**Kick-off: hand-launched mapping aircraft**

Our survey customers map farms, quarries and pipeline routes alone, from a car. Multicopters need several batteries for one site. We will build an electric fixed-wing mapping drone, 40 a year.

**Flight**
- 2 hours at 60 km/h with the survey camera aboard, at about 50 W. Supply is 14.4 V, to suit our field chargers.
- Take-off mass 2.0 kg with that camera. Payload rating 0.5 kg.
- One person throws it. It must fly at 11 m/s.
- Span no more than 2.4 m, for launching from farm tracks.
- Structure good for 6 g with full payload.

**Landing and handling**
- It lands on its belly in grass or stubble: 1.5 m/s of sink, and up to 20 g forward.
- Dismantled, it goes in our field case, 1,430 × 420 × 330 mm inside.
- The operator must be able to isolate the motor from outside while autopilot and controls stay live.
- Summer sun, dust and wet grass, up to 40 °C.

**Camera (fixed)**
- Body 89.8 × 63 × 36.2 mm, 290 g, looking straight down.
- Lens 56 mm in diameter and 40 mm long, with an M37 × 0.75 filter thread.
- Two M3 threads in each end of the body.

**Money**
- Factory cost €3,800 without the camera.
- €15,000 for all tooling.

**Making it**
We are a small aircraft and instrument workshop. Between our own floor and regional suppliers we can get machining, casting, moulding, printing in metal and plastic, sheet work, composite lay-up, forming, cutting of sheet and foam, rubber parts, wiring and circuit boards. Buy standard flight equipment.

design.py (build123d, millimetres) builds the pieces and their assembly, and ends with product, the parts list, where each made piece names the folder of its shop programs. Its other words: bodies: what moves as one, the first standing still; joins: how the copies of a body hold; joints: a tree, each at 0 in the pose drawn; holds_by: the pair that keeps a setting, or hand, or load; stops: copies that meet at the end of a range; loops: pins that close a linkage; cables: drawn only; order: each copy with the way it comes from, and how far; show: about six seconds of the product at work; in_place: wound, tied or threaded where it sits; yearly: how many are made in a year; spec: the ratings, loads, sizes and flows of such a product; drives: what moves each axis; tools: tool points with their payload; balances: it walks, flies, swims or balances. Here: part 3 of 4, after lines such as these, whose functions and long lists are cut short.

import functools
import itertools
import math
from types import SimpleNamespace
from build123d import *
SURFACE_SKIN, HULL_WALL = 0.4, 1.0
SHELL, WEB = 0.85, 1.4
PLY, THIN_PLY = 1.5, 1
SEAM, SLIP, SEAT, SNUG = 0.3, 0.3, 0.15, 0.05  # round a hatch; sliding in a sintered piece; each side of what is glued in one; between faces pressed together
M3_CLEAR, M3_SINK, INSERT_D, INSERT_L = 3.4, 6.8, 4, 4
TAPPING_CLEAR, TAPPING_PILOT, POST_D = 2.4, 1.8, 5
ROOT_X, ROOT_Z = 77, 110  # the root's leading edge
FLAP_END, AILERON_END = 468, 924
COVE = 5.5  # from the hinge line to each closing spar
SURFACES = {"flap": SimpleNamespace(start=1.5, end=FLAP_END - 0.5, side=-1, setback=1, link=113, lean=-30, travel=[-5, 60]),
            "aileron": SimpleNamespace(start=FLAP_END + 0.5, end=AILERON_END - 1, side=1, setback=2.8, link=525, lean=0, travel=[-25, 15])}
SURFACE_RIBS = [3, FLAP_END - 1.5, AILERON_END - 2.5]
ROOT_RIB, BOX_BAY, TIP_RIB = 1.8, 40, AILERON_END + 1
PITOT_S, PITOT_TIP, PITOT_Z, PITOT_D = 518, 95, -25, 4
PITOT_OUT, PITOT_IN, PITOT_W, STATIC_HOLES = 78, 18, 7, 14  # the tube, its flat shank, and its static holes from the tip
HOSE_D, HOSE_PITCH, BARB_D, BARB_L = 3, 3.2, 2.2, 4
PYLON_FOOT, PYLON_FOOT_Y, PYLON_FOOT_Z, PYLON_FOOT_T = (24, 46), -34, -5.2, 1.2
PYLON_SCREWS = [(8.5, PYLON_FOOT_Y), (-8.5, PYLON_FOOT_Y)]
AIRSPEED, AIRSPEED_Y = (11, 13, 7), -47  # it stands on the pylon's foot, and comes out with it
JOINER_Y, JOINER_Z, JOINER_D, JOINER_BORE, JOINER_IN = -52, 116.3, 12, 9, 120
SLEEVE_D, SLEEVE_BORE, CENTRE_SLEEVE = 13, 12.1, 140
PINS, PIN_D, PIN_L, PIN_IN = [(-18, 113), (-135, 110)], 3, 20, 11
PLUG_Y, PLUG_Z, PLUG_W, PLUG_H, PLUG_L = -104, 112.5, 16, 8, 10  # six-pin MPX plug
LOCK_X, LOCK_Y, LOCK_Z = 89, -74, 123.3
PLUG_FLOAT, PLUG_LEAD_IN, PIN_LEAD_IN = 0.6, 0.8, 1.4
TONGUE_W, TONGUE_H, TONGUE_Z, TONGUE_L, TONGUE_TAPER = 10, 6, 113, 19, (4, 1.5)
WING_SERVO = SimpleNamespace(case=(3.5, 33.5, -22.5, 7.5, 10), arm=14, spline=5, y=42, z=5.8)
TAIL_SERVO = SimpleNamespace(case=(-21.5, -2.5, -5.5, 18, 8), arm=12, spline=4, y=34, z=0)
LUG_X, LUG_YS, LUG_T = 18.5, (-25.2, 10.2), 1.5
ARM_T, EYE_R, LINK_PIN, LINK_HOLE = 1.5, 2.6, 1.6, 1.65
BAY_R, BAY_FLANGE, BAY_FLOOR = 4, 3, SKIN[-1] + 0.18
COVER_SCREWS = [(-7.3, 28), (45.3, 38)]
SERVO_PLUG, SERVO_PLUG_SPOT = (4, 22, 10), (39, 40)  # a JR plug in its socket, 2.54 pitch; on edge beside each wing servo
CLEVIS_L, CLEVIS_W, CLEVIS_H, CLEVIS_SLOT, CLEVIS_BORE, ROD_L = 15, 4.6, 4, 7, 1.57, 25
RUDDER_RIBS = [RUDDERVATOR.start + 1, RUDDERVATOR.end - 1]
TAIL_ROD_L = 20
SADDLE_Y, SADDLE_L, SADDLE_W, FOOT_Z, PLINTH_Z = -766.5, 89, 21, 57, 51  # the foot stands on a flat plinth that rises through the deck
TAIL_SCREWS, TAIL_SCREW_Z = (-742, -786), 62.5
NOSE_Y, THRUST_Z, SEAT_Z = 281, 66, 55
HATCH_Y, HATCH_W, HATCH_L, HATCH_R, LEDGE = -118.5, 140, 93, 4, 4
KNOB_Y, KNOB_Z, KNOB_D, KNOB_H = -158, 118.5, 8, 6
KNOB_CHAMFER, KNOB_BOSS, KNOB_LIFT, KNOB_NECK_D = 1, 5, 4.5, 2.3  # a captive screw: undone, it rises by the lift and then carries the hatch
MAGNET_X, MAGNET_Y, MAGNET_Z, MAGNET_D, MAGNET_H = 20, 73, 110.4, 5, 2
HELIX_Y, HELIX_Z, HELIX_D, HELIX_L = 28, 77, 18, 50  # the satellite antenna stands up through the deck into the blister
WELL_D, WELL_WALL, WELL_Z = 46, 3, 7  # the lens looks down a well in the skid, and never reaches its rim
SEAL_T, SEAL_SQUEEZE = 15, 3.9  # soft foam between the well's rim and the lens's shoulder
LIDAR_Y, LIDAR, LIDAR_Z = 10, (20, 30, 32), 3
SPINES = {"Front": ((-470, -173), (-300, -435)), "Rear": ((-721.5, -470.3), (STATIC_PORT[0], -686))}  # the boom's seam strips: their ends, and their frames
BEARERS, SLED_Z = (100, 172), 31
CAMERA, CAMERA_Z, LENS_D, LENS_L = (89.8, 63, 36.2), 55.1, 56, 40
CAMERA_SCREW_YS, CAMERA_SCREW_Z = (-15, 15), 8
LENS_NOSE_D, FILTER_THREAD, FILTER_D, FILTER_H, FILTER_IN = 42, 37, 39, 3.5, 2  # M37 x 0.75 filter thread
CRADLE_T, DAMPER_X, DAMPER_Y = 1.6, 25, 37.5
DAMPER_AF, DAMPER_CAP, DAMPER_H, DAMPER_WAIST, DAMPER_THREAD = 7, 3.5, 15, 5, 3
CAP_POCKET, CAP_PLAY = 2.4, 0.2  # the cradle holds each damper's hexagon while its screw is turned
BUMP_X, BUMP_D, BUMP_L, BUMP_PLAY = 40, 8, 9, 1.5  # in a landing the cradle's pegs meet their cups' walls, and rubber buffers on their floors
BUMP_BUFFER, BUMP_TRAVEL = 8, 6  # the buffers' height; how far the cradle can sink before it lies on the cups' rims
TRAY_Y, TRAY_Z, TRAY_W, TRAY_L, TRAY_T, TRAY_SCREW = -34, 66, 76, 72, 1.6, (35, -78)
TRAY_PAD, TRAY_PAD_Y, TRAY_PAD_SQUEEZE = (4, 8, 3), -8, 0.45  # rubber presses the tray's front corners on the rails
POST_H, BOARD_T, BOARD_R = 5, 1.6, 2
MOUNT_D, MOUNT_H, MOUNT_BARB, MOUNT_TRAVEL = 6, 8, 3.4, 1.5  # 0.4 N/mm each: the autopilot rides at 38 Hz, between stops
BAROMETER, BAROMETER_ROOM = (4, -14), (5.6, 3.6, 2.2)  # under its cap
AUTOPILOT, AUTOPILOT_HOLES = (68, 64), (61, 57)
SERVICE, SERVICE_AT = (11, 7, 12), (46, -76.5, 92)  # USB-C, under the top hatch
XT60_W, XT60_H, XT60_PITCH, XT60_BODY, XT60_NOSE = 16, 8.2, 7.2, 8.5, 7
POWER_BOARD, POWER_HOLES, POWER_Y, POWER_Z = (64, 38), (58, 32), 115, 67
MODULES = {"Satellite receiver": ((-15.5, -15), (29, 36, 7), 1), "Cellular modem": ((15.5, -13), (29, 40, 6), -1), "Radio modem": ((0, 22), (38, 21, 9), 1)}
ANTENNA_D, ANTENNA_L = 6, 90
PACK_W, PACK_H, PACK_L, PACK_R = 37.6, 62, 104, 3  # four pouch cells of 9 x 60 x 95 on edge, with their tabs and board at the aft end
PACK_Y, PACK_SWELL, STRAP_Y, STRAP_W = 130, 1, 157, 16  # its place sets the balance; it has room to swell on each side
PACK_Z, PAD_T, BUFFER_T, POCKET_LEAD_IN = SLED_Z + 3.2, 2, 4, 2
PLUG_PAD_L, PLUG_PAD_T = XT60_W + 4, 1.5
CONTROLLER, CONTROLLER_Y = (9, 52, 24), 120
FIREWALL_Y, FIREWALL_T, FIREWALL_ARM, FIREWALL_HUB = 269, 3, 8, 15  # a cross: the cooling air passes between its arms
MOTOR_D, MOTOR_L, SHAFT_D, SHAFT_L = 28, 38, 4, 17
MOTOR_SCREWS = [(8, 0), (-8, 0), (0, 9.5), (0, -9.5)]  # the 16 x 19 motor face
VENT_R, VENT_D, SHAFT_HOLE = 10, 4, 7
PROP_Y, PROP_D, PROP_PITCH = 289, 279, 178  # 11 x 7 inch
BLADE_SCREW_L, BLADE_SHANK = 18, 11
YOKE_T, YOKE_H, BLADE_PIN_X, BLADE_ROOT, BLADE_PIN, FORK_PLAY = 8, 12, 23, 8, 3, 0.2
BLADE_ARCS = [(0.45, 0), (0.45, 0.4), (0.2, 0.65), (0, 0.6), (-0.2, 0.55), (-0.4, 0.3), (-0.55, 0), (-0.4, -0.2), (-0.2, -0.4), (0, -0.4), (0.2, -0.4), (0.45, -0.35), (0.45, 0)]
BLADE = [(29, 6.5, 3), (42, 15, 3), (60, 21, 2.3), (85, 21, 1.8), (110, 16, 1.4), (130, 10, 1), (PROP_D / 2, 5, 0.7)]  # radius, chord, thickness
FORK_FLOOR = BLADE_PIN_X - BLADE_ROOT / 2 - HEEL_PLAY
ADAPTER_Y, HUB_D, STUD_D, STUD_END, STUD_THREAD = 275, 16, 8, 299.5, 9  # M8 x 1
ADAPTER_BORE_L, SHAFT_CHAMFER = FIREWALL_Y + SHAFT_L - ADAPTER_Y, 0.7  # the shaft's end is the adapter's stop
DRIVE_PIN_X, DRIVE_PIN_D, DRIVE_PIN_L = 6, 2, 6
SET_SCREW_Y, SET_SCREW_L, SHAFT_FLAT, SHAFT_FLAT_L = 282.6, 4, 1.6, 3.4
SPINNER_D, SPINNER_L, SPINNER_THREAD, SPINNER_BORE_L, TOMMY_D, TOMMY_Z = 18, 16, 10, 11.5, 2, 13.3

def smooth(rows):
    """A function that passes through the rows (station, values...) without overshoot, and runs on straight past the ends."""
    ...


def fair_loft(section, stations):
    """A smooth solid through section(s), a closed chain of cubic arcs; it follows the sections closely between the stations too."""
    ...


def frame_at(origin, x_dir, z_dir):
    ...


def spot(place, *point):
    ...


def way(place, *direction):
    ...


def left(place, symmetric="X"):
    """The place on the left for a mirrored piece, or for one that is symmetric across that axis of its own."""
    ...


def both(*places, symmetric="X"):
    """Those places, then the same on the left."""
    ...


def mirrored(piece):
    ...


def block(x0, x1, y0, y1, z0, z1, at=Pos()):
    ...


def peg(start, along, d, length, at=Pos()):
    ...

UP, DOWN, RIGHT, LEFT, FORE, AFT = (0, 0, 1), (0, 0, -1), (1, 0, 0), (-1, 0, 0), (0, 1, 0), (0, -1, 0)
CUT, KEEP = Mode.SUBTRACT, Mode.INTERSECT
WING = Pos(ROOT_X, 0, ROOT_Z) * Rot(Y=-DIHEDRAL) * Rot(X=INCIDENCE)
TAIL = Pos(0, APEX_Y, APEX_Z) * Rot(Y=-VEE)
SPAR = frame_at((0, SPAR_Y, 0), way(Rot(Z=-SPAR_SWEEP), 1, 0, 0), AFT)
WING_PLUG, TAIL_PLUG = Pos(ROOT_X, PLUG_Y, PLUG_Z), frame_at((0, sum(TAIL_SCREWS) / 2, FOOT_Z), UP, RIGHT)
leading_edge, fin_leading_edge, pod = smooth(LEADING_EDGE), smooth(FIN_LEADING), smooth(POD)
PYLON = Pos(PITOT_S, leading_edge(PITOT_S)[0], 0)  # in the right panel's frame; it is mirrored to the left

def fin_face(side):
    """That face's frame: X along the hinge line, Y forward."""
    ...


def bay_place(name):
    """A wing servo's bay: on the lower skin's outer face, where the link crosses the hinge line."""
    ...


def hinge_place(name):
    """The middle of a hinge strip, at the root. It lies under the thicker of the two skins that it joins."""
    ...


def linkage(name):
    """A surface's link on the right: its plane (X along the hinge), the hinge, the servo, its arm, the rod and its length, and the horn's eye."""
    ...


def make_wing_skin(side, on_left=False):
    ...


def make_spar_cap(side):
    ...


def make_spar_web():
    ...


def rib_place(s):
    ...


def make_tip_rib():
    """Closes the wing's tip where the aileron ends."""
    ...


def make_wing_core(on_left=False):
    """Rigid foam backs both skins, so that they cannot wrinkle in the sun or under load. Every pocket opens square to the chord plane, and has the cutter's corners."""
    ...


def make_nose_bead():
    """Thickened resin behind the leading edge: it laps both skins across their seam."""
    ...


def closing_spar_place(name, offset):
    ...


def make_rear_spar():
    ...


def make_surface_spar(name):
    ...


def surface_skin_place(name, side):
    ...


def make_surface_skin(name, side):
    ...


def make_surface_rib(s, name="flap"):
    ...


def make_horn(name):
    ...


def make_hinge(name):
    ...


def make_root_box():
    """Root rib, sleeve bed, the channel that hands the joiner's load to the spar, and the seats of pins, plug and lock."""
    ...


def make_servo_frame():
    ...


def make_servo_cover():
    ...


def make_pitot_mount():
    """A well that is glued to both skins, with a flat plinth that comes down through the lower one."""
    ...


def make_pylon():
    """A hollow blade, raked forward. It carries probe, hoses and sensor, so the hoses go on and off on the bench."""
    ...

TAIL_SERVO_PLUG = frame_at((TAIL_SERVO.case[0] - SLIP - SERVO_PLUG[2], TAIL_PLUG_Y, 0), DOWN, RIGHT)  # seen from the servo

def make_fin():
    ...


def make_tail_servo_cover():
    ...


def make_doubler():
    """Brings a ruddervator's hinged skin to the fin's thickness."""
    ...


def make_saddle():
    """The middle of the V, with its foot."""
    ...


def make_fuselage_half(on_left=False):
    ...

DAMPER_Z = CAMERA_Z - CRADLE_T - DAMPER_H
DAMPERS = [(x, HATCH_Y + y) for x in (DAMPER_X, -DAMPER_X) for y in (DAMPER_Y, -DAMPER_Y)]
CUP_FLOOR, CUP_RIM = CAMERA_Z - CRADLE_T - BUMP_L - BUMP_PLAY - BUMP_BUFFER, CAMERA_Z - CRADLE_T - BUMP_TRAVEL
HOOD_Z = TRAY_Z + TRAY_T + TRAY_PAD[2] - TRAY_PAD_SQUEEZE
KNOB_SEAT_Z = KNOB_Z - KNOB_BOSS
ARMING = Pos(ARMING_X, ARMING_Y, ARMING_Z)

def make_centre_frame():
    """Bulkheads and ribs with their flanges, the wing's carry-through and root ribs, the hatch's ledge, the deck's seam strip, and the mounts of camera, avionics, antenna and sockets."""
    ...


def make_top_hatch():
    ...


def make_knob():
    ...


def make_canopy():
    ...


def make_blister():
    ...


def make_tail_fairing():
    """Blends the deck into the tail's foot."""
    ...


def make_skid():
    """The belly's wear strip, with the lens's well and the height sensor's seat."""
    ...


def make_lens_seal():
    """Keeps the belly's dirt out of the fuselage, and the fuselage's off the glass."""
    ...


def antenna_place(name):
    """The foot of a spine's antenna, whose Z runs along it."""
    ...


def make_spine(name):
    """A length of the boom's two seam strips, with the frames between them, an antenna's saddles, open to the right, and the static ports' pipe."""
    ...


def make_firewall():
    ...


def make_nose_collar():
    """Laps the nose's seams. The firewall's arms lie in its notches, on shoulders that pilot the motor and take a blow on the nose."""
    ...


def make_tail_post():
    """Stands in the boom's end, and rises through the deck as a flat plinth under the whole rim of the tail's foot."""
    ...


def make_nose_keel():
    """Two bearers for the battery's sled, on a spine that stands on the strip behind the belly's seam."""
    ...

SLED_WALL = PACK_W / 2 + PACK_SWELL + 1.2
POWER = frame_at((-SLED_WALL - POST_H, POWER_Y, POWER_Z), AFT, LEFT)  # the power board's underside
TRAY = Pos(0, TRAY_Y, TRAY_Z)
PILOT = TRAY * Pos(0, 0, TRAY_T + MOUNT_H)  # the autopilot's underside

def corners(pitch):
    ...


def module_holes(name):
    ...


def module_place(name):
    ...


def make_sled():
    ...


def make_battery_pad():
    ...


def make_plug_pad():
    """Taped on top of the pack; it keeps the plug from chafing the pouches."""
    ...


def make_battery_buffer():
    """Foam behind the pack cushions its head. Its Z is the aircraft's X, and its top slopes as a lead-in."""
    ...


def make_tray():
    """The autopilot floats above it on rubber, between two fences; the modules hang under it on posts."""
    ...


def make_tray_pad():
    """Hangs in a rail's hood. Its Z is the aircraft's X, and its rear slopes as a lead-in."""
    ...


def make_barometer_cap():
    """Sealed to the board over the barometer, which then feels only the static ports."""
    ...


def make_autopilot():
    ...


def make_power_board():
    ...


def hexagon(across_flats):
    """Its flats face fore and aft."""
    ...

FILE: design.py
def make_cradle():
    width, length, _ = CAMERA
    tabs, socket, mouth = [Pos(x, y - HATCH_Y) for x, y in DAMPERS], DAMPER_AF + 2 * CAP_PLAY, -CRADLE_T - CAP_POCKET
    with BuildPart() as cradle:
        with BuildSketch(Plane.XY.offset(-CRADLE_T)):
            RectangleRounded(width + 2 * (CRADLE_T + SEAT), length + 3, 2)
        extrude(amount=CRADLE_T + CAMERA_SCREW_Z + 5)
        add(block(-width / 2 - SEAT, width / 2 + SEAT, -length / 2 - SLIP, length / 2 + SLIP, 0, 20), mode=CUT)
        add(block(-width / 2 + 5, width / 2 - 5, -length, length, 5, 20), mode=CUT)
        with BuildSketch(Plane.XY.offset(-CRADLE_T)):
            with GridLocations(2 * DAMPER_X, DAMPER_Y + length / 2, 2, 2):
                Rectangle(DAMPER_AF + 5, DAMPER_Y - length / 2)
        extrude(amount=CRADLE_T)
        for tab in tabs:
            extrude(tab * hexagon(socket + 2.2), -mouth, dir=DOWN)
            extrude(tab * Pos(0, 0, mouth) * hexagon(socket), CAP_POCKET, dir=UP, mode=CUT)
            loft([tab * Pos(0, 0, mouth + z) * hexagon(socket + 0.5 - 2 * z) for z in (0, 0.4)], ruled=True, mode=CUT)
        for k in (1, -1):
            add(peg((k * BUMP_X, 0, -CRADLE_T), DOWN, BUMP_D, BUMP_L))
        Hole(LENS_D / 2 + 1)
        with Locations(*tabs):
            Hole(M3_CLEAR / 2)
        for y in CAMERA_SCREW_YS:
            add(peg((-width, y, CAMERA_SCREW_Z), RIGHT, M3_CLEAR, 2 * width), mode=CUT)
    return cradle.part


# ================================================================ propeller hub; each piece's Z is the shaft's axis

def turned(profile):
    with BuildPart() as piece:
        with BuildSketch(Plane.XZ):
            Polygon(*profile, align=None)
        revolve(axis=Axis.Z)
    return piece.part


def adapter_profile():
    """The hub that the yoke sits against, and the stud."""
    collar, length = PROP_Y - YOKE_T / 2 - ADAPTER_Y, STUD_END - ADAPTER_Y
    return [(HUB_D / 2 - 0.3, 0), (HUB_D / 2, 0.3), (HUB_D / 2, collar), (STUD_D / 2, collar), (STUD_D / 2, length - 0.6), (STUD_D / 2 - 0.6, length)]


def make_propeller_adapter():
    with BuildPart() as adapter:
        add(turned([(0, 0), *adapter_profile(), (0, STUD_END - ADAPTER_Y)]))
        add(peg((0, 0, 0), UP, SHAFT_D, ADAPTER_BORE_L - 0.6), mode=CUT)
        add(peg((0, 0, 0), UP, SHAFT_D - 0.2, ADAPTER_BORE_L), mode=CUT)
        add(peg((0, -HUB_D, SET_SCREW_Y - ADAPTER_Y), FORE, 3, 2 * HUB_D), mode=CUT)  # M3
        for k in (1, -1):
            add(peg((k * DRIVE_PIN_X, 0, PROP_Y - YOKE_T / 2 - ADAPTER_Y), DOWN, DRIVE_PIN_D - 0.02, DRIVE_PIN_L - 1.5), mode=CUT)
    return adapter.part


def make_yoke():
    with BuildPart() as yoke:
        with BuildSketch(Plane.XZ):
            SlotCenterToCenter(2 * BLADE_PIN_X, YOKE_T)
            with GridLocations(2 * BLADE_PIN_X, 0, 2, 1):
                Circle(BLADE_PIN / 2, mode=CUT)
        extrude(amount=YOKE_H / 2, both=True)
        with Locations((FORK_FLOOR + 10, 0), (-FORK_FLOOR - 10, 0)):
            Box(20, BLADE_ROOT + FORK_PLAY, 2 * YOKE_T, mode=CUT)
        Hole(STUD_D / 2 + 0.05)
        with GridLocations(2 * DRIVE_PIN_X, 0, 2, 1):
            Hole(DRIVE_PIN_D / 2 + 0.05)
    return yoke.part


def spinner_arc():
    return (SPINNER_D / 2, 3), (SPINNER_D / 2 - 2.4, 10.5), (1.5, SPINNER_L)


def make_spinner():
    with BuildPart() as spinner:
        with BuildSketch(Plane.XZ):
            with BuildLine():
                flank = ThreePointArc(*spinner_arc())
                Polyline(flank @ 1, (0, SPINNER_L), (0, 0), (SPINNER_D / 2, 0), flank @ 0)
            make_face()
        revolve(axis=Axis.Z)
        add(peg((0, 0, 0), UP, STUD_D, SPINNER_THREAD), mode=CUT)
        add(peg((0, 0, 0), UP, STUD_D - 1, SPINNER_BORE_L), mode=CUT)
        add(peg((-SPINNER_D, 0, TOMMY_Z), RIGHT, TOMMY_D, 2 * SPINNER_D), mode=CUT)
    return spinner.part


# ================================================================ bought parts

BOTTOM = (Align.CENTER, Align.CENTER, Align.MIN)


def make_blade():
    """About its pin: X along the blade, Y forward."""
    rows = smooth([(radius, *sizes, min(math.degrees(math.atan(PROP_PITCH / (2 * math.pi * radius))), 2 * (radius - BLADE[0][0]))) for radius, *sizes in BLADE])

    def section(radius):
        chord, thickness, pitch = rows(radius)
        return [spot(Pos(radius - BLADE_PIN_X, 0, 0) * Rot(X=pitch), 0, h * thickness, -c * chord) for c, h in BLADE_ARCS]

    with BuildPart() as blade:
        add(fair_loft(section, [radius for radius, *_ in BLADE]))
        with BuildSketch() as root:
            Polygon((-BLADE_ROOT / 2, -3.5), (3, -3.5), (9, -1.8), (9, 1.8), (3, 3.5), (-BLADE_ROOT / 2, 3.5), align=None)
            fillet(root.vertices().group_by(Axis.X)[0].sort_by(Axis.Y)[0], 3.4)
            Circle(BLADE_PIN / 2 + 0.03, mode=CUT)
        extrude(amount=BLADE_ROOT / 2, both=True)
    return blade.part


def make_motor_stator():
    """Its face at z = 0, the shaft toward +Z."""
    with BuildPart() as stator:
        add(turned([(SHAFT_D / 2 + 0.02, 0), (MOTOR_D / 2 - 1, 0), (MOTOR_D / 2, -1), (MOTOR_D / 2, -6), (5, -6), (5, -9), (11, -9), (11, -31), (4, -31), (4, -MOTOR_L + 3), (SHAFT_D / 2 + 0.02, -MOTOR_L + 3)]))
        with Locations(*MOTOR_SCREWS):
            Hole(1.5, 5)
        with PolarLocations(VENT_R, 4, start_angle=45):
            Hole(VENT_D / 2, 6)
    return stator.part


def make_motor_rotor():
    with BuildPart() as rotor:
        add(turned([(0, SHAFT_L), (SHAFT_D / 2 - SHAFT_CHAMFER, SHAFT_L), (SHAFT_D / 2, SHAFT_L - SHAFT_CHAMFER), (SHAFT_D / 2, -MOTOR_L + 3),
                    (11.3, -MOTOR_L + 3), (11.3, -6.5), (MOTOR_D / 2, -6.5), (MOTOR_D / 2, -MOTOR_L + 2), (MOTOR_D / 2 - 2, -MOTOR_L), (0, -MOTOR_L)]))
        add(block(-SHAFT_D, SHAFT_D, -SHAFT_D, -SHAFT_FLAT, -SHAFT_FLAT_L / 2, SHAFT_FLAT_L / 2, Pos(0, 0, SET_SCREW_Y - FIREWALL_Y)), mode=CUT)  # its ends hold the set screw against the thrust
        with Locations((0, 0, -MOTOR_L + 3)), PolarLocations(8, 5):
            Hole(2.5, 3)
    return rotor.part


def make_servo(servo):
    x0, x1, y0, y1, thickness = servo.case
    with BuildPart() as case:
        add(block(x0, x1, y0, y1, -thickness / 2, thickness / 2))
        fillet(case.edges().filter_by(Axis.X), 1)
        add(peg((0, 0, 0), (x0 + x1, 0, 0), servo.spline + 0.04, min(abs(x0), abs(x1)) + 4), mode=CUT)
        if servo is WING_SERVO:
            add(block(LUG_X - 3, LUG_X + 3, LUG_YS[0] - 2.4, LUG_YS[1] + 2.4, -LUG_T / 2, LUG_T / 2))
            with Locations(*[(LUG_X, y) for y in LUG_YS]):
                Hole(TAPPING_CLEAR / 2)
    return case.part


def make_servo_arm(servo):
    x0, x1, *_ = servo.case
    hub = servo.spline / 2 + 1
    with BuildPart() as arm:
        with BuildSketch(Plane.YZ):
            Circle(hub)
            Polygon((-hub + 0.5, 0), (-EYE_R + 0.4, -servo.arm), (EYE_R - 0.4, -servo.arm), (hub - 0.5, 0), align=None)
            with Locations((0, -servo.arm)):
                Circle(EYE_R - 0.4)
                Circle(LINK_HOLE / 2, mode=CUT)
        extrude(amount=ARM_T / 2, both=True)
        add(peg((0, 0, 0), (x0 + x1, 0, 0), 2 * hub, min(abs(x0), abs(x1)) - 0.05))
        add(peg((0, 0, 0), (x0 + x1, 0, 0), servo.spline, min(abs(x0), abs(x1)) + 4))
    return arm.part


def make_clevis():
    """About its pin, with the rod toward +Y."""
    with BuildPart() as clevis:
        with BuildSketch(Plane.YZ):
            with Locations((CLEVIS_SLOT / 2, 0)):
                SlotCenterToCenter(CLEVIS_SLOT, CLEVIS_H)
            Circle(CLEVIS_BORE / 2, mode=CUT)
        extrude(amount=CLEVIS_W / 2, both=True)
        add(peg((0, CLEVIS_SLOT, 0), FORE, CLEVIS_H - 0.4, CLEVIS_L - CLEVIS_SLOT))
        add(block(-ARM_T / 2 - 0.15, ARM_T / 2 + 0.15, -5, CLEVIS_SLOT, -5, 5), mode=CUT)
        add(peg((0, CLEVIS_SLOT, 0), FORE, 2, CLEVIS_L), mode=CUT)
    return clevis.part


def make_clevis_pin():
    return turned([(0, -0.4), (1.2, -0.4), (1.2, 0), (LINK_PIN / 2, 0), (LINK_PIN / 2, CLEVIS_W - 0.2), (LINK_PIN / 2 - 0.2, CLEVIS_W), (0, CLEVIS_W)])


def make_pin(d, length):
    with BuildPart() as pin:
        Cylinder(d / 2, length, align=BOTTOM)
        chamfer(pin.edges().filter_by(GeomType.CIRCLE), min(d / 10, 0.3))
    return pin.part


def make_rod(length):
    with BuildPart() as rod:
        Cylinder(1, length, align=(Align.CENTER, Align.CENTER, Align.MAX))
    return rod.part


def make_tube(d, bore, length, fitting):
    """With a lead-in on the diameter that fits."""
    with BuildPart() as tube:
        Cylinder(d / 2, length, align=BOTTOM)
        Hole(bore / 2)
        chamfer([edge for edge in tube.edges().filter_by(GeomType.CIRCLE) if math.isclose(edge.radius, fitting / 2)], 0.3)
    return tube.part


def make_wing_plug(male):
    """The two meet at x = 0; two corners are cut off as the key."""
    with BuildPart() as plug:
        add(block(*sorted((0, PLUG_L if male else -PLUG_L)), -PLUG_W / 2, PLUG_W / 2, -PLUG_H / 2, PLUG_H / 2))
        with BuildSketch(Plane.YZ) as nose:
            Rectangle(PLUG_W - 2.2 - 0.2 * male, PLUG_H - 2.2 - 0.2 * male)
            chamfer(nose.vertices().group_by(Axis.X)[-1], 1.2)
        extrude(amount=-5 - 0.3 * (not male), mode=Mode.ADD if male else CUT)
        if male:
            chamfer(plug.faces().sort_by(Axis.X)[0].edges(), PLUG_LEAD_IN)
    return plug.part


def make_xt60(shroud):
    """The two meet at x = 0, and the shroud goes over the other's nose; two corners are cut off as the key."""
    with BuildPart() as plug:
        for wall, length, mode in ((0, -XT60_BODY - XT60_NOSE if shroud else XT60_BODY, Mode.ADD), (1, -XT60_NOSE - 0.2 * shroud, CUT if shroud else Mode.ADD)):
            with BuildSketch(Plane.YZ) as section:
                Rectangle(XT60_W - 2 * wall, XT60_H - 2 * wall)
                chamfer(section.vertices().group_by(Axis.X)[-1], 2.6 - 0.6 * wall)
            extrude(amount=length, mode=mode)
    return plug.part


def make_arming_plug():
    """An XT60 plug whose pins are bridged by a loop of wire, which is its handle."""
    with BuildPart() as plug:
        add(make_xt60(True))
        with BuildLine() as loop:
            back = -XT60_BODY - XT60_NOSE
            FilletPolyline((back + 1, -XT60_PITCH / 2), (back - 7, -XT60_PITCH / 2), (back - 7, XT60_PITCH / 2), (back + 1, XT60_PITCH / 2), radius=3.4)
        with BuildSketch(Plane(loop.wire() @ 0, z_dir=loop.wire() % 0)):
            Circle(1.6)
        sweep(path=loop.wire())
    return plug.part


def make_pitot():
    """Total pressure comes down the middle to one barb, static pressure from a ring of holes to the other."""
    static = PITOT_OUT - STATIC_HOLES
    with BuildPart() as probe:
        add(turned([(0, PITOT_OUT), (1.2, PITOT_OUT), (PITOT_D / 2, PITOT_OUT - 3), (PITOT_D / 2, -0.5), (0, -0.5)]))
        with BuildSketch(Plane.XY.offset(-0.5)):
            SlotOverall(PITOT_W, PITOT_D)
        extrude(amount=0.5 - PITOT_IN)
        add(peg((0, 0, PITOT_OUT), DOWN, 1.2, PITOT_OUT + 12), mode=CUT)
        add(turned([(1, static + 1), (1.5, static + 1), (1.5, -6), (1, -6)]), mode=CUT)
        for way_out in (RIGHT, LEFT, FORE, AFT):
            add(peg(Vector(way_out) * 1.1 + Vector(0, 0, static), way_out, 0.6, 2), mode=CUT)
        for k, top in ((1, -11), (-1, -5)):
            add(peg((k * HOSE_PITCH / 2, 0, -PITOT_IN), DOWN, BARB_D, BARB_L))
            add(peg((k * HOSE_PITCH / 2, 0, top), DOWN, 1.1, PITOT_IN + BARB_L), mode=CUT)
        add(peg((0, 0, -11.5), RIGHT, 0.8, HOSE_PITCH / 2), mode=CUT)
    return probe.part


def make_airspeed_sensor():
    """Its barbs point forward, and its lead's socket stands on top."""
    with BuildPart() as sensor:
        add(make_case(AIRSPEED))
        add(block(-1.5, 1.5, -2, 3, AIRSPEED[2], AIRSPEED[2] + 5))
        for k in (1, -1):
            add(peg((k * HOSE_PITCH / 2, AIRSPEED[1] / 2, AIRSPEED[2] / 2), FORE, BARB_D, BARB_L))
    return sensor.part


def make_helix():
    with BuildPart() as antenna:
        Cylinder(HELIX_D / 2, HELIX_L, align=BOTTOM)
        fillet(antenna.edges().sort_by(Axis.Z)[-1], 4)
    return antenna.part


def make_service_socket():
    with BuildPart() as socket:
        add(make_case(SERVICE))
        with BuildSketch(Plane.XY.offset(SERVICE[2])):
            SlotOverall(8.4, 2.6)  # USB-C
        extrude(amount=-6.2, mode=CUT)
    return socket.part


def make_case(size, radius=1.0):
    """A potted or shrink-wrapped unit that stands on z = 0."""
    with BuildPart() as case:
        Box(*size, align=BOTTOM)
        fillet(case.edges().filter_by(Axis.Z), radius)
    return case.part


def make_lidar():
    with BuildPart() as lidar:
        add(make_case(LIDAR, 2))
        with GridLocations(0, 14, 1, 2):
            Cylinder(5.5, 1, align=BOTTOM, mode=CUT)
    return lidar.part


def make_controller():
    with BuildPart() as controller:
        add(block(0, CONTROLLER[0], -CONTROLLER[1] / 2, CONTROLLER[1] / 2, -CONTROLLER[2] / 2, CONTROLLER[2] / 2))
        fillet(controller.edges().filter_by(Axis.Y), 1.5)
        with Locations(*[(CONTROLLER[0], 0, z) for z in range(-8, 9, 4)]):
            Box(4, CONTROLLER[1] - 18, 2, mode=CUT)
    return controller.part


def make_module(name):
    """A small board with a shield can."""
    width, length, height = MODULES[name][1]
    with BuildPart() as module:
        with BuildSketch():
            RectangleRounded(width, length, 2)
            with Locations(*module_holes(name)):
                Circle(TAPPING_CLEAR / 2, mode=CUT)
        extrude(amount=BOARD_T)
        Box(width - 13, length - 6, height, align=BOTTOM)
    return module.part


def make_camera():
    with BuildPart() as camera:
        add(make_case(CAMERA, 3))
        chamfer(camera.edges().group_by(Axis.Z)[-1], 1.5)
        add(turned([(0, 0), (LENS_D / 2, 0), (LENS_D / 2, -12), (LENS_D / 2 - 2, -14), (LENS_D / 2 - 2, -LENS_L + 3), (LENS_NOSE_D / 2, -LENS_L + 3), (LENS_NOSE_D / 2, -LENS_L),
                    (FILTER_THREAD / 2, -LENS_L), (FILTER_THREAD / 2, -LENS_L + 3), (12, -LENS_L + 5), (0, -LENS_L + 4)]))
        for k in (1, -1):
            for y in CAMERA_SCREW_YS:
                add(peg((k * CAMERA[0] / 2, y, CAMERA_SCREW_Z), (-k, 0, 0), 3, 6), mode=CUT)
    return camera.part


def make_filter():
    """Screwed into the lens, from z = 0 up; the glass lies at the back of its ring."""
    thread, ring = FILTER_THREAD / 2, FILTER_D / 2
    return turned([(0, 0), (thread - 1, 0), (thread - 1, -FILTER_H), (ring, -FILTER_H), (ring, 0), (thread, 0), (thread, FILTER_IN), (0, FILTER_IN)])


def make_damper():
    """Silicone between two hexagonal caps. Each is run home, and eased back until its flats stand square."""
    rim, waist, top = DAMPER_AF / 2 - 0.2, DAMPER_WAIST / 2, DAMPER_H - DAMPER_CAP
    with BuildPart() as damper:
        add(turned([(0, -INSERT_L), (1.5, -INSERT_L), (1.5, DAMPER_CAP), (rim, DAMPER_CAP), (waist, DAMPER_CAP + 1.5), (waist, top - 1.5), (rim, top), (0, top)]))
        for z in (0, top):
            extrude(Pos(0, 0, z) * hexagon(DAMPER_AF), DAMPER_CAP, dir=UP)
        add(peg((0, 0, DAMPER_H), DOWN, 3, DAMPER_THREAD), mode=CUT)
    return damper.part


def make_rubber_foot():
    return turned([(0, 0), (BUMP_D / 2, 0), (BUMP_D / 2 - 0.65, -BUMP_BUFFER), (0, -BUMP_BUFFER)])


def make_autopilot_mount():
    """A waisted silicone spool; its barbed ends are pulled through tray and board."""
    rim, neck, barb, top = MOUNT_D / 2, TAPPING_CLEAR / 2, MOUNT_BARB / 2, MOUNT_H + BOARD_T
    return turned([(0, -TRAY_T - 2), (neck - 0.3, -TRAY_T - 2), (barb, -TRAY_T), (neck, -TRAY_T), (neck, 0), (rim, 0), (rim, 1), (neck + 0.1, 2.5),
                   (neck + 0.1, MOUNT_H - 2.5), (rim, MOUNT_H - 1), (rim, MOUNT_H), (neck, MOUNT_H), (neck, top), (barb, top), (neck - 0.3, top + 2), (0, top + 2)])


def make_battery():
    with BuildPart() as pack:
        with BuildSketch(Plane.XZ):
            with Locations((0, PACK_H / 2)):
                RectangleRounded(PACK_W, PACK_H, PACK_R)
        extrude(amount=PACK_L / 2, both=True)
    return pack.part


def make_strap():
    """It goes round the sled's floor and cheeks, and over the pack."""
    with BuildPart() as strap:
        for more, mode in ((1, Mode.ADD), (0, CUT)):
            with BuildSketch(Plane.XZ) as loop:
                with Locations((0, -1.2 - more)):
                    Rectangle(2 * (SLED_WALL + more), 1.2 + PAD_T + PACK_H + 2 * more, align=(Align.CENTER, Align.MIN))
                fillet(loop.vertices().group_by(Axis.Y)[-1], PACK_R + SLED_WALL - PACK_W / 2 + more)
            extrude(amount=STRAP_W / 2, both=True, mode=mode)
    return strap.part


def make_screw(head, d, length, socket):
    """A screw from its head's outline, with a key's socket or a cross recess."""
    top = head[-1][1]
    with BuildPart() as screw:
        add(turned([(0, -length), (d / 2 - 0.3, -length), (d / 2, -length + 0.3), *head, (0, top)]))
        with BuildSketch(Plane.XY.offset(top)):
            if socket:
                RegularPolygon(socket / 2, 6, major_radius=False)
            else:
                Rectangle(d, 0.5)
                Rectangle(0.5, d)
        extrude(amount=-1, mode=CUT)
    return screw.part


def make_button_screw(length):
    return make_screw([(1.5, 0), (2.85, 0), (2.85, 0.3), (2.4, 1), (1.3, 1.65)], 3, length, 2)


def make_countersunk_screw(length):
    return make_screw([(1.5, -1.86), (3.36, 0)], 3, length, 2)


def make_blade_screw():
    """The blade swings on its plain shank."""
    shank = BLADE_PIN / 2 - 0.01
    return make_screw([(1.5, -BLADE_SHANK), (shank, -BLADE_SHANK), (shank, 0), (2.75, 0), (2.75, 2.7), (2.5, 3)], 3, BLADE_SCREW_L, 2.5)


def make_tapping_screw():
    return make_screw([(1.1, 0), (2.1, 0), (2.1, 1), (1.4, 1.8)], 2.2, 6.5, None)


def make_set_screw():
    return make_screw([(1.5, -0.3), (1.2, 0)], 3, SET_SCREW_L, 1.5)


def make_lock_nut():
    with BuildPart() as nut:
        with BuildSketch():
            RegularPolygon(2.75, 6, major_radius=False)
        extrude(amount=2.4)
        Cylinder(2.6, 4, align=BOTTOM)
        Hole(1.5)
    return nut.part


def make_insert():
    return turned([(1.5, 0), (INSERT_D / 2, 0), (INSERT_D / 2, -INSERT_L), (1.5, -INSERT_L)])


# ================================================================ places

def along_x(x, y, z):
    return Pos(x, y, z) * Rot(Y=90)


def on_shaft(y):
    return frame_at((0, y, THRUST_Z), RIGHT, FORE)


def across(y):
    """A flat frame that stands across the fuselage."""
    return frame_at((0, y, 0), RIGHT, AFT)


def flat_pair(*places, panel=WING):
    """Flat pieces of the right wing or fin, and their twins."""
    return both(*(panel * place for place in places), symmetric="Z")


LINKS = [linkage(name) for name in SURFACES]
TAIL_LINKAGE = linkage("ruddervator")
BAYS = [WING * bay_place(name) for name in SURFACES]
CLEVISES, TAIL_CLEVISES = ([place for link in links for place in (link.rod, link.rod * Pos(0, link.length, 0) * Rot(Z=180))] for links in (LINKS, [TAIL_LINKAGE]))
JOINER_L = 2 * (ROOT_X + JOINER_IN)
CAMERA_AT = Pos(0, HATCH_Y, CAMERA_Z)
BLADES = [Pos(0, PROP_Y, THRUST_Z) * Rot(Y=turn) * Pos(BLADE_PIN_X, 0, 0) for turn in (0, 180)]
FRAME_INSERTS = [(LOCK_X, LOCK_Y, TONGUE_Z + TONGUE_H / 2), (-LOCK_X, LOCK_Y, TONGUE_Z + TONGUE_H / 2), (0, KNOB_Y, KNOB_SEAT_Z - KNOB_LIFT),
                 (*TRAY_SCREW, TRAY_Z), (-TRAY_SCREW[0], TRAY_SCREW[1], TRAY_Z), *((x, y, DAMPER_Z) for x, y in DAMPERS)]
PLUG_PAD_AT = Pos(0, POWER_Y, PACK_Z + PAD_T + PACK_H)
BATTERY_PLUG = PLUG_PAD_AT * Pos(0, 0, PLUG_PAD_T + XT60_H / 2)  # loose on top of the pack, where a hand takes it
CONTROLLER_AT = Pos(SLED_WALL + CONTROLLER[0] / 2, CONTROLLER_Y, POWER_Z)
CONTROLLER_PLUG = frame_at(spot(CONTROLLER_AT, 0, -CONTROLLER[1] / 2 - XT60_BODY - XT60_NOSE, 0), AFT, LEFT)
BAROMETER_AT, PYLON_AT = PILOT * Pos(*BAROMETER, BOARD_T), WING * PYLON
PITOT_AT, SENSOR_AT = PYLON_AT * Pos(0, PITOT_TIP - PITOT_OUT, PITOT_Z) * Rot(X=-90), PYLON_AT * Pos(0, AIRSPEED_Y, PYLON_FOOT_Z)

if __name__ == "__main__":
    wing_skins = {(side, on_left): make_wing_skin(side, on_left) for side in (1, -1) for on_left in (False, True)}
    upper_cap, lower_cap, spar_web, rear_spar = make_spar_cap(1), make_spar_cap(-1), make_spar_web(), make_rear_spar()
    tip_rib, surface_ribs = make_tip_rib(), [make_surface_rib(s) for s in SURFACE_RIBS]
    flap_upper, flap_lower, aileron_upper, aileron_lower = (make_surface_skin(name, side) for name in SURFACES for side in (1, -1))
    flap_spar, flap_horn, flap_hinge = make_surface_spar("flap"), make_horn("flap"), make_hinge("flap")
    aileron_spar, aileron_horn, aileron_hinge = make_surface_spar("aileron"), make_horn("aileron"), make_hinge("aileron")
    rudder_spar, rudder_horn, rudder_hinge, doubler = make_surface_spar("ruddervator"), make_horn("ruddervator"), make_hinge("ruddervator"), make_doubler()
    rudder_upper, rudder_lower = (make_surface_skin("ruddervator", side) for side in (1, -1))
    rudder_ribs = [make_surface_rib(u, "ruddervator") for u in RUDDER_RIBS]
    servo_frame, servo_cover = make_servo_frame(), make_servo_cover()
    left_servo_frame, left_servo_cover = mirrored(servo_frame), mirrored(servo_cover)
    wing_servo, wing_arm, tail_servo, tail_arm = make_servo(WING_SERVO), make_servo_arm(WING_SERVO), make_servo(TAIL_SERVO), make_servo_arm(TAIL_SERVO)
    clevis, clevis_pin, rod, tail_rod = make_clevis(), make_clevis_pin(), make_rod(ROD_L), make_rod(TAIL_ROD_L)
    tail_clevis, servo_plug, drive_pin, buffer = make_clevis(), make_case(SERVO_PLUG, 0.5), make_pin(DRIVE_PIN_D, DRIVE_PIN_L), make_battery_buffer()
    sleeve, incidence_pin, plug, socket = make_tube(SLEEVE_D, SLEEVE_BORE, JOINER_IN, SLEEVE_BORE), make_pin(PIN_D, PIN_L), make_wing_plug(True), make_wing_plug(False)
    blade, damper, antenna, magnet, insert = make_blade(), make_damper(), make_pin(ANTENNA_D, ANTENNA_L), make_pin(MAGNET_D, MAGNET_H), make_insert()
    tapping_screw, set_screw, damper_screw, short_screw, tail_screw = make_tapping_screw(), make_set_screw(), make_button_screw(4), make_button_screw(6), make_button_screw(10)
    lock_screw, sled_screw, blade_screw, lock_nut = make_countersunk_screw(12), make_countersunk_screw(8), make_blade_screw(), make_lock_nut()
    nose_bead, rubber_foot, tray_pad, autopilot_mount = make_nose_bead(), make_rubber_foot(), make_tray_pad(), make_autopilot_mount()

    assembly = Compound(children=[
        Pos() * make_fuselage_half(),  # Right fuselage half-1
        Pos() * make_fuselage_half(on_left=True),  # Left fuselage half-1
        Pos() * make_centre_frame(),  # Centre frame-1
        Pos() * make_nose_keel(),  # Nose keel-1
        Pos() * make_tail_post(),  # Tail post-1
        across(FIREWALL_Y + FIREWALL_T / 2) * make_firewall(),  # Firewall-1
        Pos() * make_nose_collar(),  # Nose collar-1
        Pos() * make_spine("Front"),  # Front spine-1
        Pos() * make_spine("Rear"),  # Rear spine-1
        *[Pos(top) * insert for top in FRAME_INSERTS],  # Frame insert
        *[Pos(0, y, SLED_Z) * insert for y in BEARERS],  # Keel insert
        *[Pos(0, y, FOOT_Z) * insert for y in TAIL_SCREWS],  # Tail insert
        Pos() * make_top_hatch(),  # Top hatch-1
        Pos(0, KNOB_Y, KNOB_SEAT_Z) * Rot(X=180) * insert,  # Hatch insert-1
        Pos(0, KNOB_Y, KNOB_Z) * make_knob(),  # Hatch knob-1
        Pos() * make_canopy(),  # Canopy-1
        *[place * magnet for z in (MAGNET_Z - MAGNET_H, MAGNET_Z) for place in both(Pos(MAGNET_X, MAGNET_Y, z))],  # Magnet
        Pos() * make_blister(),  # Antenna blister-1
        Pos() * make_tail_fairing(),  # Tail fairing-1
        Pos() * make_skid(),  # Belly skid-1
        Pos(0, HATCH_Y, WELL_Z - SEAL_SQUEEZE / 2) * make_lens_seal(),  # Lens seal-1

        along_x(-JOINER_L / 2, JOINER_Y, JOINER_Z) * make_tube(JOINER_D, JOINER_BORE, JOINER_L, JOINER_D),  # Wing joiner-1
        along_x(-CENTRE_SLEEVE / 2, JOINER_Y, JOINER_Z) * make_tube(SLEEVE_D, SLEEVE_BORE, CENTRE_SLEEVE, SLEEVE_BORE),  # Centre sleeve-1
        *[place * sleeve for place in both(along_x(ROOT_X + SLIP, JOINER_Y, JOINER_Z))],  # Wing sleeve
        *[place * incidence_pin for place in both(*(along_x(ROOT_X + PIN_IN - PIN_L, y, z) for y, z in PINS))],  # Incidence pin
        *[place * plug for place in both(WING_PLUG, symmetric="Z")],  # Wing plug
        *[place * socket for place in both(WING_PLUG, symmetric="Z")],  # Wing socket
        *[place * lock_screw for place in both(Pos(LOCK_X, LOCK_Y, LOCK_Z))],  # Wing lock screw

        WING * wing_skins[1, False],  # Right upper skin-1
        WING * wing_skins[-1, False],  # Right lower skin-1
        left(WING) * wing_skins[1, True],  # Left upper skin-1
        left(WING) * wing_skins[-1, True],  # Left lower skin-1
        WING * make_root_box(),  # Right root box-1
        left(WING) * mirrored(make_root_box()),  # Left root box-1
        *[place * upper_cap for place in flat_pair(SPAR)],  # Upper spar cap
        *[place * lower_cap for place in flat_pair(SPAR)],  # Lower spar cap
        *[place * spar_web for place in flat_pair(SPAR)],  # Spar web

        *[place * rear_spar for place in flat_pair(closing_spar_place("flap", COVE + THIN_PLY / 2))],  # Rear spar
        *[place * tip_rib for place in flat_pair(rib_place(TIP_RIB))],  # Tip rib
        WING * make_wing_core(),  # Right wing core-1
        left(WING) * make_wing_core(on_left=True),  # Left wing core-1
        WING * nose_bead,  # Right nose bead-1
        left(WING) * mirrored(nose_bead),  # Left nose bead-1
        left(PYLON_AT) * make_pitot_mount(),  # Pitot mount-1
        left(PYLON_AT) * make_pylon(),  # Pitot pylon-1
        *[left(PYLON_AT * Pos(x, y, PYLON_FOOT_Z - PYLON_FOOT_T) * Rot(X=180)) * tapping_screw for x, y in PYLON_SCREWS],  # Pylon screw
        left(PITOT_AT) * make_pitot(),  # Pitot tube-1
        left(SENSOR_AT) * make_airspeed_sensor(),  # Airspeed sensor-1

        *[place * flap_upper for place in flat_pair(surface_skin_place("flap", 1))],  # Flap upper skin
        *[place * flap_lower for place in flat_pair(surface_skin_place("flap", -1))],  # Flap lower skin
        *[place * flap_spar for place in flat_pair(closing_spar_place("flap", -COVE - THIN_PLY / 2))],  # Flap spar
        *[place * surface_ribs[0] for place in flat_pair(rib_place(SURFACE_RIBS[0]))],  # Flap root rib
        *[place * surface_ribs[1] for place in flat_pair(rib_place(SURFACE_RIBS[1]), rib_place(2 * FLAP_END - SURFACE_RIBS[1]))],  # Split rib
        *[place * flap_horn for place in flat_pair(LINKS[0].plane * rib_place(0))],  # Flap horn
        *[place * flap_hinge for place in flat_pair(hinge_place("flap"))],  # Flap hinge
        *[place * aileron_upper for place in flat_pair(surface_skin_place("aileron", 1))],  # Aileron upper skin
        *[place * aileron_lower for place in flat_pair(surface_skin_place("aileron", -1))],  # Aileron lower skin
        *[place * aileron_spar for place in flat_pair(closing_spar_place("aileron", -COVE - THIN_PLY / 2))],  # Aileron spar
        *[place * surface_ribs[2] for place in flat_pair(rib_place(SURFACE_RIBS[2]))],  # Aileron tip rib
        *[place * aileron_horn for place in flat_pair(LINKS[1].plane * rib_place(0))],  # Aileron horn
        *[place * aileron_hinge for place in flat_pair(hinge_place("aileron"))],  # Aileron hinge

        *[bay * servo_frame for bay in BAYS],  # Right servo frame
        *[left(bay) * left_servo_frame for bay in BAYS],  # Left servo frame
        *[bay * servo_cover for bay in BAYS],  # Right servo cover
        *[left(bay) * left_servo_cover for bay in BAYS],  # Left servo cover
        *[place * wing_servo for place in both(*(link.case for link in LINKS), symmetric="Z")],  # Wing servo
        *[place * wing_arm for place in both(*(link.arm for link in LINKS), symmetric="Y")],  # Wing servo arm
        *[place * servo_plug for place in both(*(bay * Pos(*SERVO_PLUG_SPOT, BAY_FLOOR) for bay in BAYS))],  # Servo plug
        *[place * tapping_screw for place in both(*(link.case * Pos(LUG_X, y, -LUG_T / 2) * Rot(X=180) for link in LINKS for y in LUG_YS))],  # Servo screw
        *[place * tapping_screw for place in both(*(bay * Pos(x, y, BAY_FLOOR - SHELL) * Rot(X=180) for bay in BAYS for x, y in COVER_SCREWS))],  # Cover screw
        *[place * rod for place in both(*(link.rod * Pos(0, (link.length + ROD_L) / 2, 0) * Rot(X=-90) for link in LINKS))],  # Push rod
        *[place * clevis for place in both(*CLEVISES)],  # Clevis
        *[place * clevis_pin for place in both(*(link.rod * along_x(-CLEVIS_W / 2, y, 0) for link in LINKS for y in (0, link.length)))],  # Clevis pin

        Pos() * make_saddle(),  # Tail saddle-1
        TAIL_PLUG * plug,  # Tail plug-1
        TAIL_PLUG * socket,  # Tail socket-1
        *[Pos(0, y, TAIL_SCREW_Z) * tail_screw for y in TAIL_SCREWS],  # Tail screw
        TAIL * make_fin(),  # Right fin-1
        left(TAIL) * mirrored(make_fin()),  # Left fin-1
        TAIL * make_tail_servo_cover(),  # Right tail servo cover-1
        left(TAIL) * mirrored(make_tail_servo_cover()),  # Left tail servo cover-1
        *[place * rudder_upper for place in flat_pair(surface_skin_place("ruddervator", 1), panel=TAIL)],  # Ruddervator upper skin
        *[place * rudder_lower for place in flat_pair(surface_skin_place("ruddervator", -1), panel=TAIL)],  # Ruddervator lower skin
        *[place * rudder_spar for place in flat_pair(closing_spar_place("ruddervator", -COVE - THIN_PLY / 2), panel=TAIL)],  # Ruddervator spar
        *[place * rudder_ribs[0] for place in flat_pair(rib_place(RUDDER_RIBS[0]), panel=TAIL)],  # Ruddervator root rib
        *[place * rudder_ribs[1] for place in flat_pair(rib_place(RUDDER_RIBS[1]), panel=TAIL)],  # Ruddervator tip rib
        *[place * doubler for place in flat_pair(fin_face(1) * Pos(0, 0, SURFACE_SKIN / 2 - SHELL), panel=TAIL)],  # Ruddervator doubler
        *[place * rudder_hinge for place in flat_pair(hinge_place("ruddervator"), panel=TAIL)],  # Ruddervator hinge
        *[place * rudder_horn for place in flat_pair(TAIL_LINKAGE.plane * rib_place(0), panel=TAIL)],  # Ruddervator horn
        *[place * tail_servo for place in both(TAIL_LINKAGE.case, symmetric="Z")],  # Tail servo
        *[place * tail_arm for place in both(TAIL_LINKAGE.arm, symmetric="Y")],  # Tail servo arm
        *[place * servo_plug for place in both(TAIL_LINKAGE.case * TAIL_SERVO_PLUG)],  # Tail servo plug
        *[place * tail_rod for place in both(TAIL_LINKAGE.rod * Pos(0, (TAIL_LINKAGE.length + TAIL_ROD_L) / 2, 0) * Rot(X=-90))],  # Tail rod
        *[place * tail_clevis for place in both(*TAIL_CLEVISES)],  # Tail clevis
        *[place * clevis_pin for place in both(*(TAIL_LINKAGE.rod * along_x(-CLEVIS_W / 2, y, 0) for y in (0, TAIL_LINKAGE.length)))],  # Tail clevis pin

        on_shaft(FIREWALL_Y) * make_motor_stator(),  # Motor stator-1
        on_shaft(FIREWALL_Y) * make_motor_rotor(),  # Motor rotor-1
        *[on_shaft(FIREWALL_Y + FIREWALL_T) * Pos(x, y) * short_screw for x, y in MOTOR_SCREWS],  # Motor screw
        on_shaft(ADAPTER_Y) * make_propeller_adapter(),  # Propeller adapter-1
        *[Pos(0, SET_SCREW_Y, THRUST_Z) * Rot(Y=turn) * Pos(0, 0, seat + SET_SCREW_L) * set_screw for turn, seat in ((0, SHAFT_FLAT), (180, SHAFT_D / 2))],  # Set screw
        *[on_shaft(PROP_Y - YOKE_T / 2 - DRIVE_PIN_L / 2) * Pos(k * DRIVE_PIN_X, 0) * drive_pin for k in (1, -1)],  # Drive pin
        on_shaft(PROP_Y) * make_yoke(),  # Yoke-1
        on_shaft(PROP_Y + YOKE_T / 2) * make_spinner(),  # Spinner nut-1
        *[place * blade for place in BLADES],  # Propeller blade
        *[place * Pos(0, 0, YOKE_H / 2) * blade_screw for place in BLADES],  # Blade screw
        *[place * Pos(0, 0, -YOKE_H / 2) * Rot(X=180) * lock_nut for place in BLADES],  # Blade nut

        Pos() * make_sled(),  # Battery sled-1
        *[Pos(0, y, PACK_Z - 0.1) * sled_screw for y in BEARERS],  # Sled screw
        Pos(0, PACK_Y, PACK_Z) * make_battery_pad(),  # Battery pad-1
        Pos(0, PACK_Y, PACK_Z + PAD_T) * make_battery(),  # Battery-1
        *[frame_at((x, PACK_Y - PACK_L / 2 - SLIP - BUFFER_T, PACK_Z), UP, LEFT) * buffer for x in (8, -8)],  # Battery buffer
        PLUG_PAD_AT * make_plug_pad(),  # Plug pad-1
        BATTERY_PLUG * make_xt60(False),  # Battery plug-1
        BATTERY_PLUG * make_xt60(True),  # Battery socket-1
        ARMING * make_xt60(False),  # Arming socket-1
        ARMING * make_arming_plug(),  # Arming plug-1
        Pos(0, STRAP_Y, PACK_Z) * make_strap(),  # Battery strap-1
        Pos(SLED_WALL, CONTROLLER_Y, POWER_Z) * make_controller(),  # Motor controller-1
        CONTROLLER_PLUG * make_xt60(True),  # Controller plug-1
        CONTROLLER_PLUG * make_xt60(False),  # Controller socket-1
        POWER * make_power_board(),  # Power board-1
        *[POWER * Pos(x, y, BOARD_T) * tapping_screw for x, y in corners(POWER_HOLES)],  # Power board screw

        TRAY * make_tray(),  # Avionics tray-1
        *[place * short_screw for place in both(Pos(*TRAY_SCREW, TRAY_Z + TRAY_T))],  # Tray screw
        *[frame_at((k * (TRAY_W - TRAY_PAD[0]) / 2, TRAY_PAD_Y, HOOD_Z), FORE, RIGHT) * tray_pad for k in (1, -1)],  # Tray pad
        PILOT * make_autopilot(),  # Autopilot board-1
        *[TRAY * Pos(x, y, TRAY_T) * autopilot_mount for x, y in corners(AUTOPILOT_HOLES)],  # Autopilot mount
        BAROMETER_AT * make_barometer_cap(),  # Barometer cap-1
        module_place("Satellite receiver") * make_module("Satellite receiver"),  # Satellite receiver-1
        module_place("Cellular modem") * make_module("Cellular modem"),  # Cellular modem-1
        module_place("Radio modem") * make_module("Radio modem"),  # Radio modem-1
        *[module_place(name) * Pos(x, y, BOARD_T) * tapping_screw for name in MODULES for x, y in module_holes(name)],  # Module screw
        *[antenna_place(name) * antenna for name in SPINES],  # Stick antenna
        Pos(0, HELIX_Y, HELIX_Z) * make_helix(),  # Satellite antenna-1
        Pos(SERVICE_AT) * make_service_socket(),  # Service socket-1
        Pos(0, LIDAR_Y, LIDAR_Z) * make_lidar(),  # Height sensor-1

        CAMERA_AT * make_camera(),  # Camera-1
        CAMERA_AT * make_cradle(),  # Camera cradle-1
        *[place * short_screw for place in both(*(CAMERA_AT * along_x(CAMERA[0] / 2 + SEAT + CRADLE_T, y, CAMERA_SCREW_Z) for y in CAMERA_SCREW_YS))],  # Camera screw
        *[Pos(x, y, DAMPER_Z) * damper for x, y in DAMPERS],  # Camera damper
        *[Pos(x, y, CAMERA_Z) * damper_screw for x, y in DAMPERS],  # Damper screw
        *[Pos(k * BUMP_X, HATCH_Y, CUP_FLOOR) * Rot(X=180) * rubber_foot for k in (1, -1)],  # Camera buffer
        CAMERA_AT * Pos(0, 0, -LENS_L) * make_filter(),  # Camera window-1
    ])


# ================================================================ the product

SIDES = ("Right", "Left")
RED, RED_SHEET = "#d81e10 paint", "#d81e10 plastic"
CORE_D, SERVO_CORES, DATA_CORES = 0.9, ("brown", "red", "orange"), ("red", "white", "yellow", "black")
WING_UP, FIN_UP, FIN_OUT = way(WING, *UP), way(TAIL, *UP), way(TAIL, *RIGHT)


def made(material, finish, *names):
    return {name: {"folder": name.lower().replace(" ", "_"), "material": material, "finish": finish} for name in names}


def bought(what, material, finish, grams, **more):
    return {"bought": what, "material": material, "finish": finish, "grams": grams, **more}


def thread(d, pitch, start, end, male=False):
    return {"male": male, "d": d, "pitch": pitch, "from": list(start), "to": list(end)}


def handed(*names):
    return [f"{side} {name}" for name in names for side in SIDES]


def copies(name, count, k=0):
    """The k-th run of that many copies."""
    return [f"{name}-{k * count + i + 1}" for i in range(count)]


def sided(k, vector):
    """A point or direction of the right side, on side k."""
    x, y, z = vector
    return [round(v, 4) + 0.0 for v in (-x if k else x, y, z)]


def axis_of(k, place):
    """A hinge along the place's X; on both sides a positive turn lowers the trailing edge."""
    return {"at": sided(k, place.position), "axis": sided(k, way(place, *RIGHT) * (-1 if k else 1))}


def joined(how, first, *others):
    return [[first, other, how] for other in others]


def put(names, direction=None, travel=30, k=0):
    step = {"put": [names] if isinstance(names, str) else list(names)}
    return {**step, "from": sided(k, direction), "travel": travel} if direction else step


def led(names, *moves, k=0):
    """Put in along several straight moves, listed from its place outward."""
    return {**put(names), "path": [sided(k, move) for move in moves]}


def hooked(name, y):
    """A lid whose tongue goes under the deck at y, and which then swings down."""
    return {**led(name, (0, -8, 3), (0, 0, 40)), "turn": {"at": [0, y, pod(y)[1]], "axis": list(LEFT), "angle": 12}}


def group(name, *steps):
    return {"group": name, "steps": list(steps)}


def cable(d, finish, points, k=0):
    """A lead along straight runs between the points, with its corners rounded to five diameters where there is room."""
    points = [Vector(p) for p in points]
    runs = [b - a for a, b in zip(points, points[1:])]
    turns = [0, *(math.tan(math.radians(a.get_angle(b)) / 2) for a, b in zip(runs, runs[1:])), 0]
    room = [0.95 * run.length / (a + b + 1e-9) for run, a, b in zip(runs, turns, turns[1:])]
    through = [(points[0], runs[0])]
    for i, corner in enumerate(points[1:-1]):
        reach = max(min(5 * d, *room[i:i + 2]) * turns[i + 1], 0.5)
        through += [(corner - runs[i].normalized() * reach, runs[i]), (corner + runs[i + 1].normalized() * reach, runs[i + 1])]
    return {"d": d, "finish": finish, "through": [["frame", sided(k, p), sided(k, run.normalized())] for p, run in [*through, (points[-1], runs[-1])]]}


def ribbon(colours, across, points, k=0):
    """The cores of one lead, side by side."""
    middle = (len(colours) - 1) / 2
    return [cable(CORE_D, f"{colour} plastic", [Vector(p) + Vector(across) * (i - middle) * CORE_D for p in points], k) for i, colour in enumerate(colours)]


def beside(points, offset):
    """A run that lies offset to the left of a level one."""
    points = [Vector(p) for p in points]
    sides = [Vector(UP).cross(b - a).normalized() for a, b in zip(points, points[1:])]
    return [p + (a + b) * (offset / (1 + a.dot(b))) for p, a, b in zip(points, [sides[0], *sides], [*sides, sides[-1]])]


def seen_from(place, *points):
    return [spot(place, *point) for point in points]


WING_SERVO_UNIT, TAIL_SERVO_UNIT = "digital wing servo 10 mm, 6 V 0.9 A, 0.55 N m, steel gears", "digital servo 8 mm, 6 V 0.6 A, 0.38 N m, steel gears"
MOTOR_UNIT = "brushless outrunner motor 28 x 38, 800 rpm/V, 14.4 V 28 A 400 W"
CONTROLLER_UNIT = "splash-proof brushless motor controller 40 A, 4 cells, with brake, heat sink, XT60 plug and bullet sockets"
BATTERY_UNIT = "lithium-ion battery 4S1P of semi-solid NMC pouch cells, 14.4 V 9 Ah 130 Wh, 27 A and 45 A peak, with protection board against overcharge and dead short, thermistor and XT60 plug"
PIECES = {
    **made("ASA", RED_SHEET, *handed("fuselage half", "upper skin", "lower skin"), "Ruddervator doubler",
           *(f"{name} {side} skin" for name in ("Flap", "Aileron", "Ruddervator") for side in ("upper", "lower"))),
    **made("PA12", RED, "Top hatch", "Canopy", "Antenna blister", "Belly skid", "Tail post", "Tail fairing", "Tail saddle", "Pitot pylon", *handed("fin", "tail servo cover", "servo cover")),
    **made("PA12", "dark grey plastic", "Centre frame", "Nose collar", "Nose keel", "Front spine", "Rear spine", "Battery sled", "Avionics tray", "Camera cradle", "Pitot mount", "Barometer cap",
           *handed("root box", "servo frame")),
    **made("plywood", "plywood", "Spar web"),
    **made("plywood", RED, "Tip rib", "Rear spar", "Flap spar", "Aileron spar", "Flap root rib", "Split rib", "Aileron tip rib",
           "Ruddervator spar", "Ruddervator root rib", "Ruddervator tip rib"),
    **made("phenolic laminate", "dark brown plastic", "Firewall"),
    **made("phenolic laminate", RED, "Flap horn", "Aileron horn", "Ruddervator horn"),
    **made("fabric", "#d81e10 fabric", "Flap hinge", "Aileron hinge", "Ruddervator hinge"),
    **made("aluminium 6061-T6", "aluminium", "Propeller adapter", "Yoke", "Spinner nut"),
    **made("foam", "black foam", "Battery pad", "Plug pad", "Battery buffer", "Lens seal"),
    **made("rubber EPDM", "black rubber", "Tray pad"),
    **made("aluminium 6061-T6", RED, "Hatch knob"),
    **made("FR4", "green plastic", "Autopilot board", "Power board"),

    **{name: bought("rigid XPS wing core 35 kg/m3, 500 kPa, CNC-routed on both sides", "foam", "light blue foam", 26) for name in handed("wing core")},
    **{name: bought("epoxy resin, thickened with glass bubbles and cotton flock", "resin", "white plastic", 6.3) for name in handed("nose bead")},
    "Upper spar cap": bought("pultruded carbon strip 6 x 0.8, 858 long", "carbon fibre", "black plastic", 6.4),
    "Lower spar cap": bought("pultruded carbon strip 6 x 0.8, 858 long", "carbon fibre", "black plastic", 6.4),
    "Wing joiner": bought("carbon tube 12 x 9, 394 long", "carbon fibre", "black plastic", 30),
    "Centre sleeve": bought("carbon joiner sleeve 13 x 12.1, 140 long", "carbon fibre", "black plastic", 3.8),
    "Wing sleeve": bought("carbon joiner sleeve 13 x 12.1, 120 long", "carbon fibre", "black plastic", 3.3),
    **{f"{where} plug": bought("MPX six-pin plug, 35 A", "PA6", "green plastic", 1.5) for where in ("Wing", "Tail")},
    **{f"{where} socket": bought("MPX six-pin socket, 35 A", "PA6", "green plastic", 1.5) for where in ("Wing", "Tail")},
    "Wing servo": bought(WING_SERVO_UNIT, "aluminium", "black plastic", 20),
    "Wing servo arm": bought(WING_SERVO_UNIT, "PA6", "white plastic", 1),
    "Tail servo": bought(TAIL_SERVO_UNIT, "aluminium", "black plastic", 8.5),
    "Tail servo arm": bought(TAIL_SERVO_UNIT, "PA6", "white plastic", 0.5),
    **{name: bought("JR three-pin servo plug and socket, 2.54 pitch, 3 A", "PA6", "black plastic", 1.2) for name in ("Servo plug", "Tail servo plug")},
    "Service socket": bought("USB-C socket on a lead", "PA6", "black plastic", 1.2),
    **{f"{name} socket": bought("XT60 socket, 60 A", "PA6", "yellow plastic", 3.4) for name in ("Battery", "Controller")},
    "Arming socket": bought("XT60 panel socket, 60 A", "PA6", "black plastic", 3.4),
    "Arming plug": bought("XT60 arming plug with wire loop, 60 A", "PA6", "red plastic", 4.5),
    **{name: bought("aluminium clevis M2, 15 long", "aluminium", finish, 0.35, threads=[thread(2, 0.4, (0, CLEVIS_L, 0), (0, CLEVIS_SLOT, 0))])
       for name, finish in (("Clevis", "aluminium"), ("Tail clevis", "black paint"))},
    **{name: bought("clevis pin 1.6 x 4.6", "stainless steel 304", "steel", 0.07) for name in ("Clevis pin", "Tail clevis pin")},
    "Motor stator": bought(MOTOR_UNIT, "steel", "black paint", 55, threads=[thread(3, 0.5, (x, y, 0), (x, y, -5)) for x, y in MOTOR_SCREWS]),
    "Motor rotor": bought(MOTOR_UNIT, "steel", "steel", 33),
    "Propeller blade": bought("carbon folding propeller blade 11 x 7, root 8 on a pin of 3", "carbon fibre", "black plastic", 4.5),
    "Blade screw": bought("pivot screw for folding blades M3 x 18, plain shank 3 x 11", "steel", "blackened steel", 1.4,
                          threads=[thread(3, 0.5, (0, 0, -BLADE_SHANK), (0, 0, -BLADE_SCREW_L), male=True)]),
    "Motor controller": bought(CONTROLLER_UNIT, "aluminium", "blue plastic", 32),
    "Controller plug": bought(CONTROLLER_UNIT, "PA6", "yellow plastic", 3),
    "Battery": bought(BATTERY_UNIT, "aluminium", "blue plastic", 490),
    "Battery plug": bought(BATTERY_UNIT, "PA6", "yellow plastic", 3),
    "Battery strap": bought("hook-and-loop strap 16 x 300", "fabric", "black fabric", 3),
    "Satellite receiver": bought("multi-band GNSS receiver module with compass and raw data log, 5 V 0.6 W", "FR4", "steel", 9),
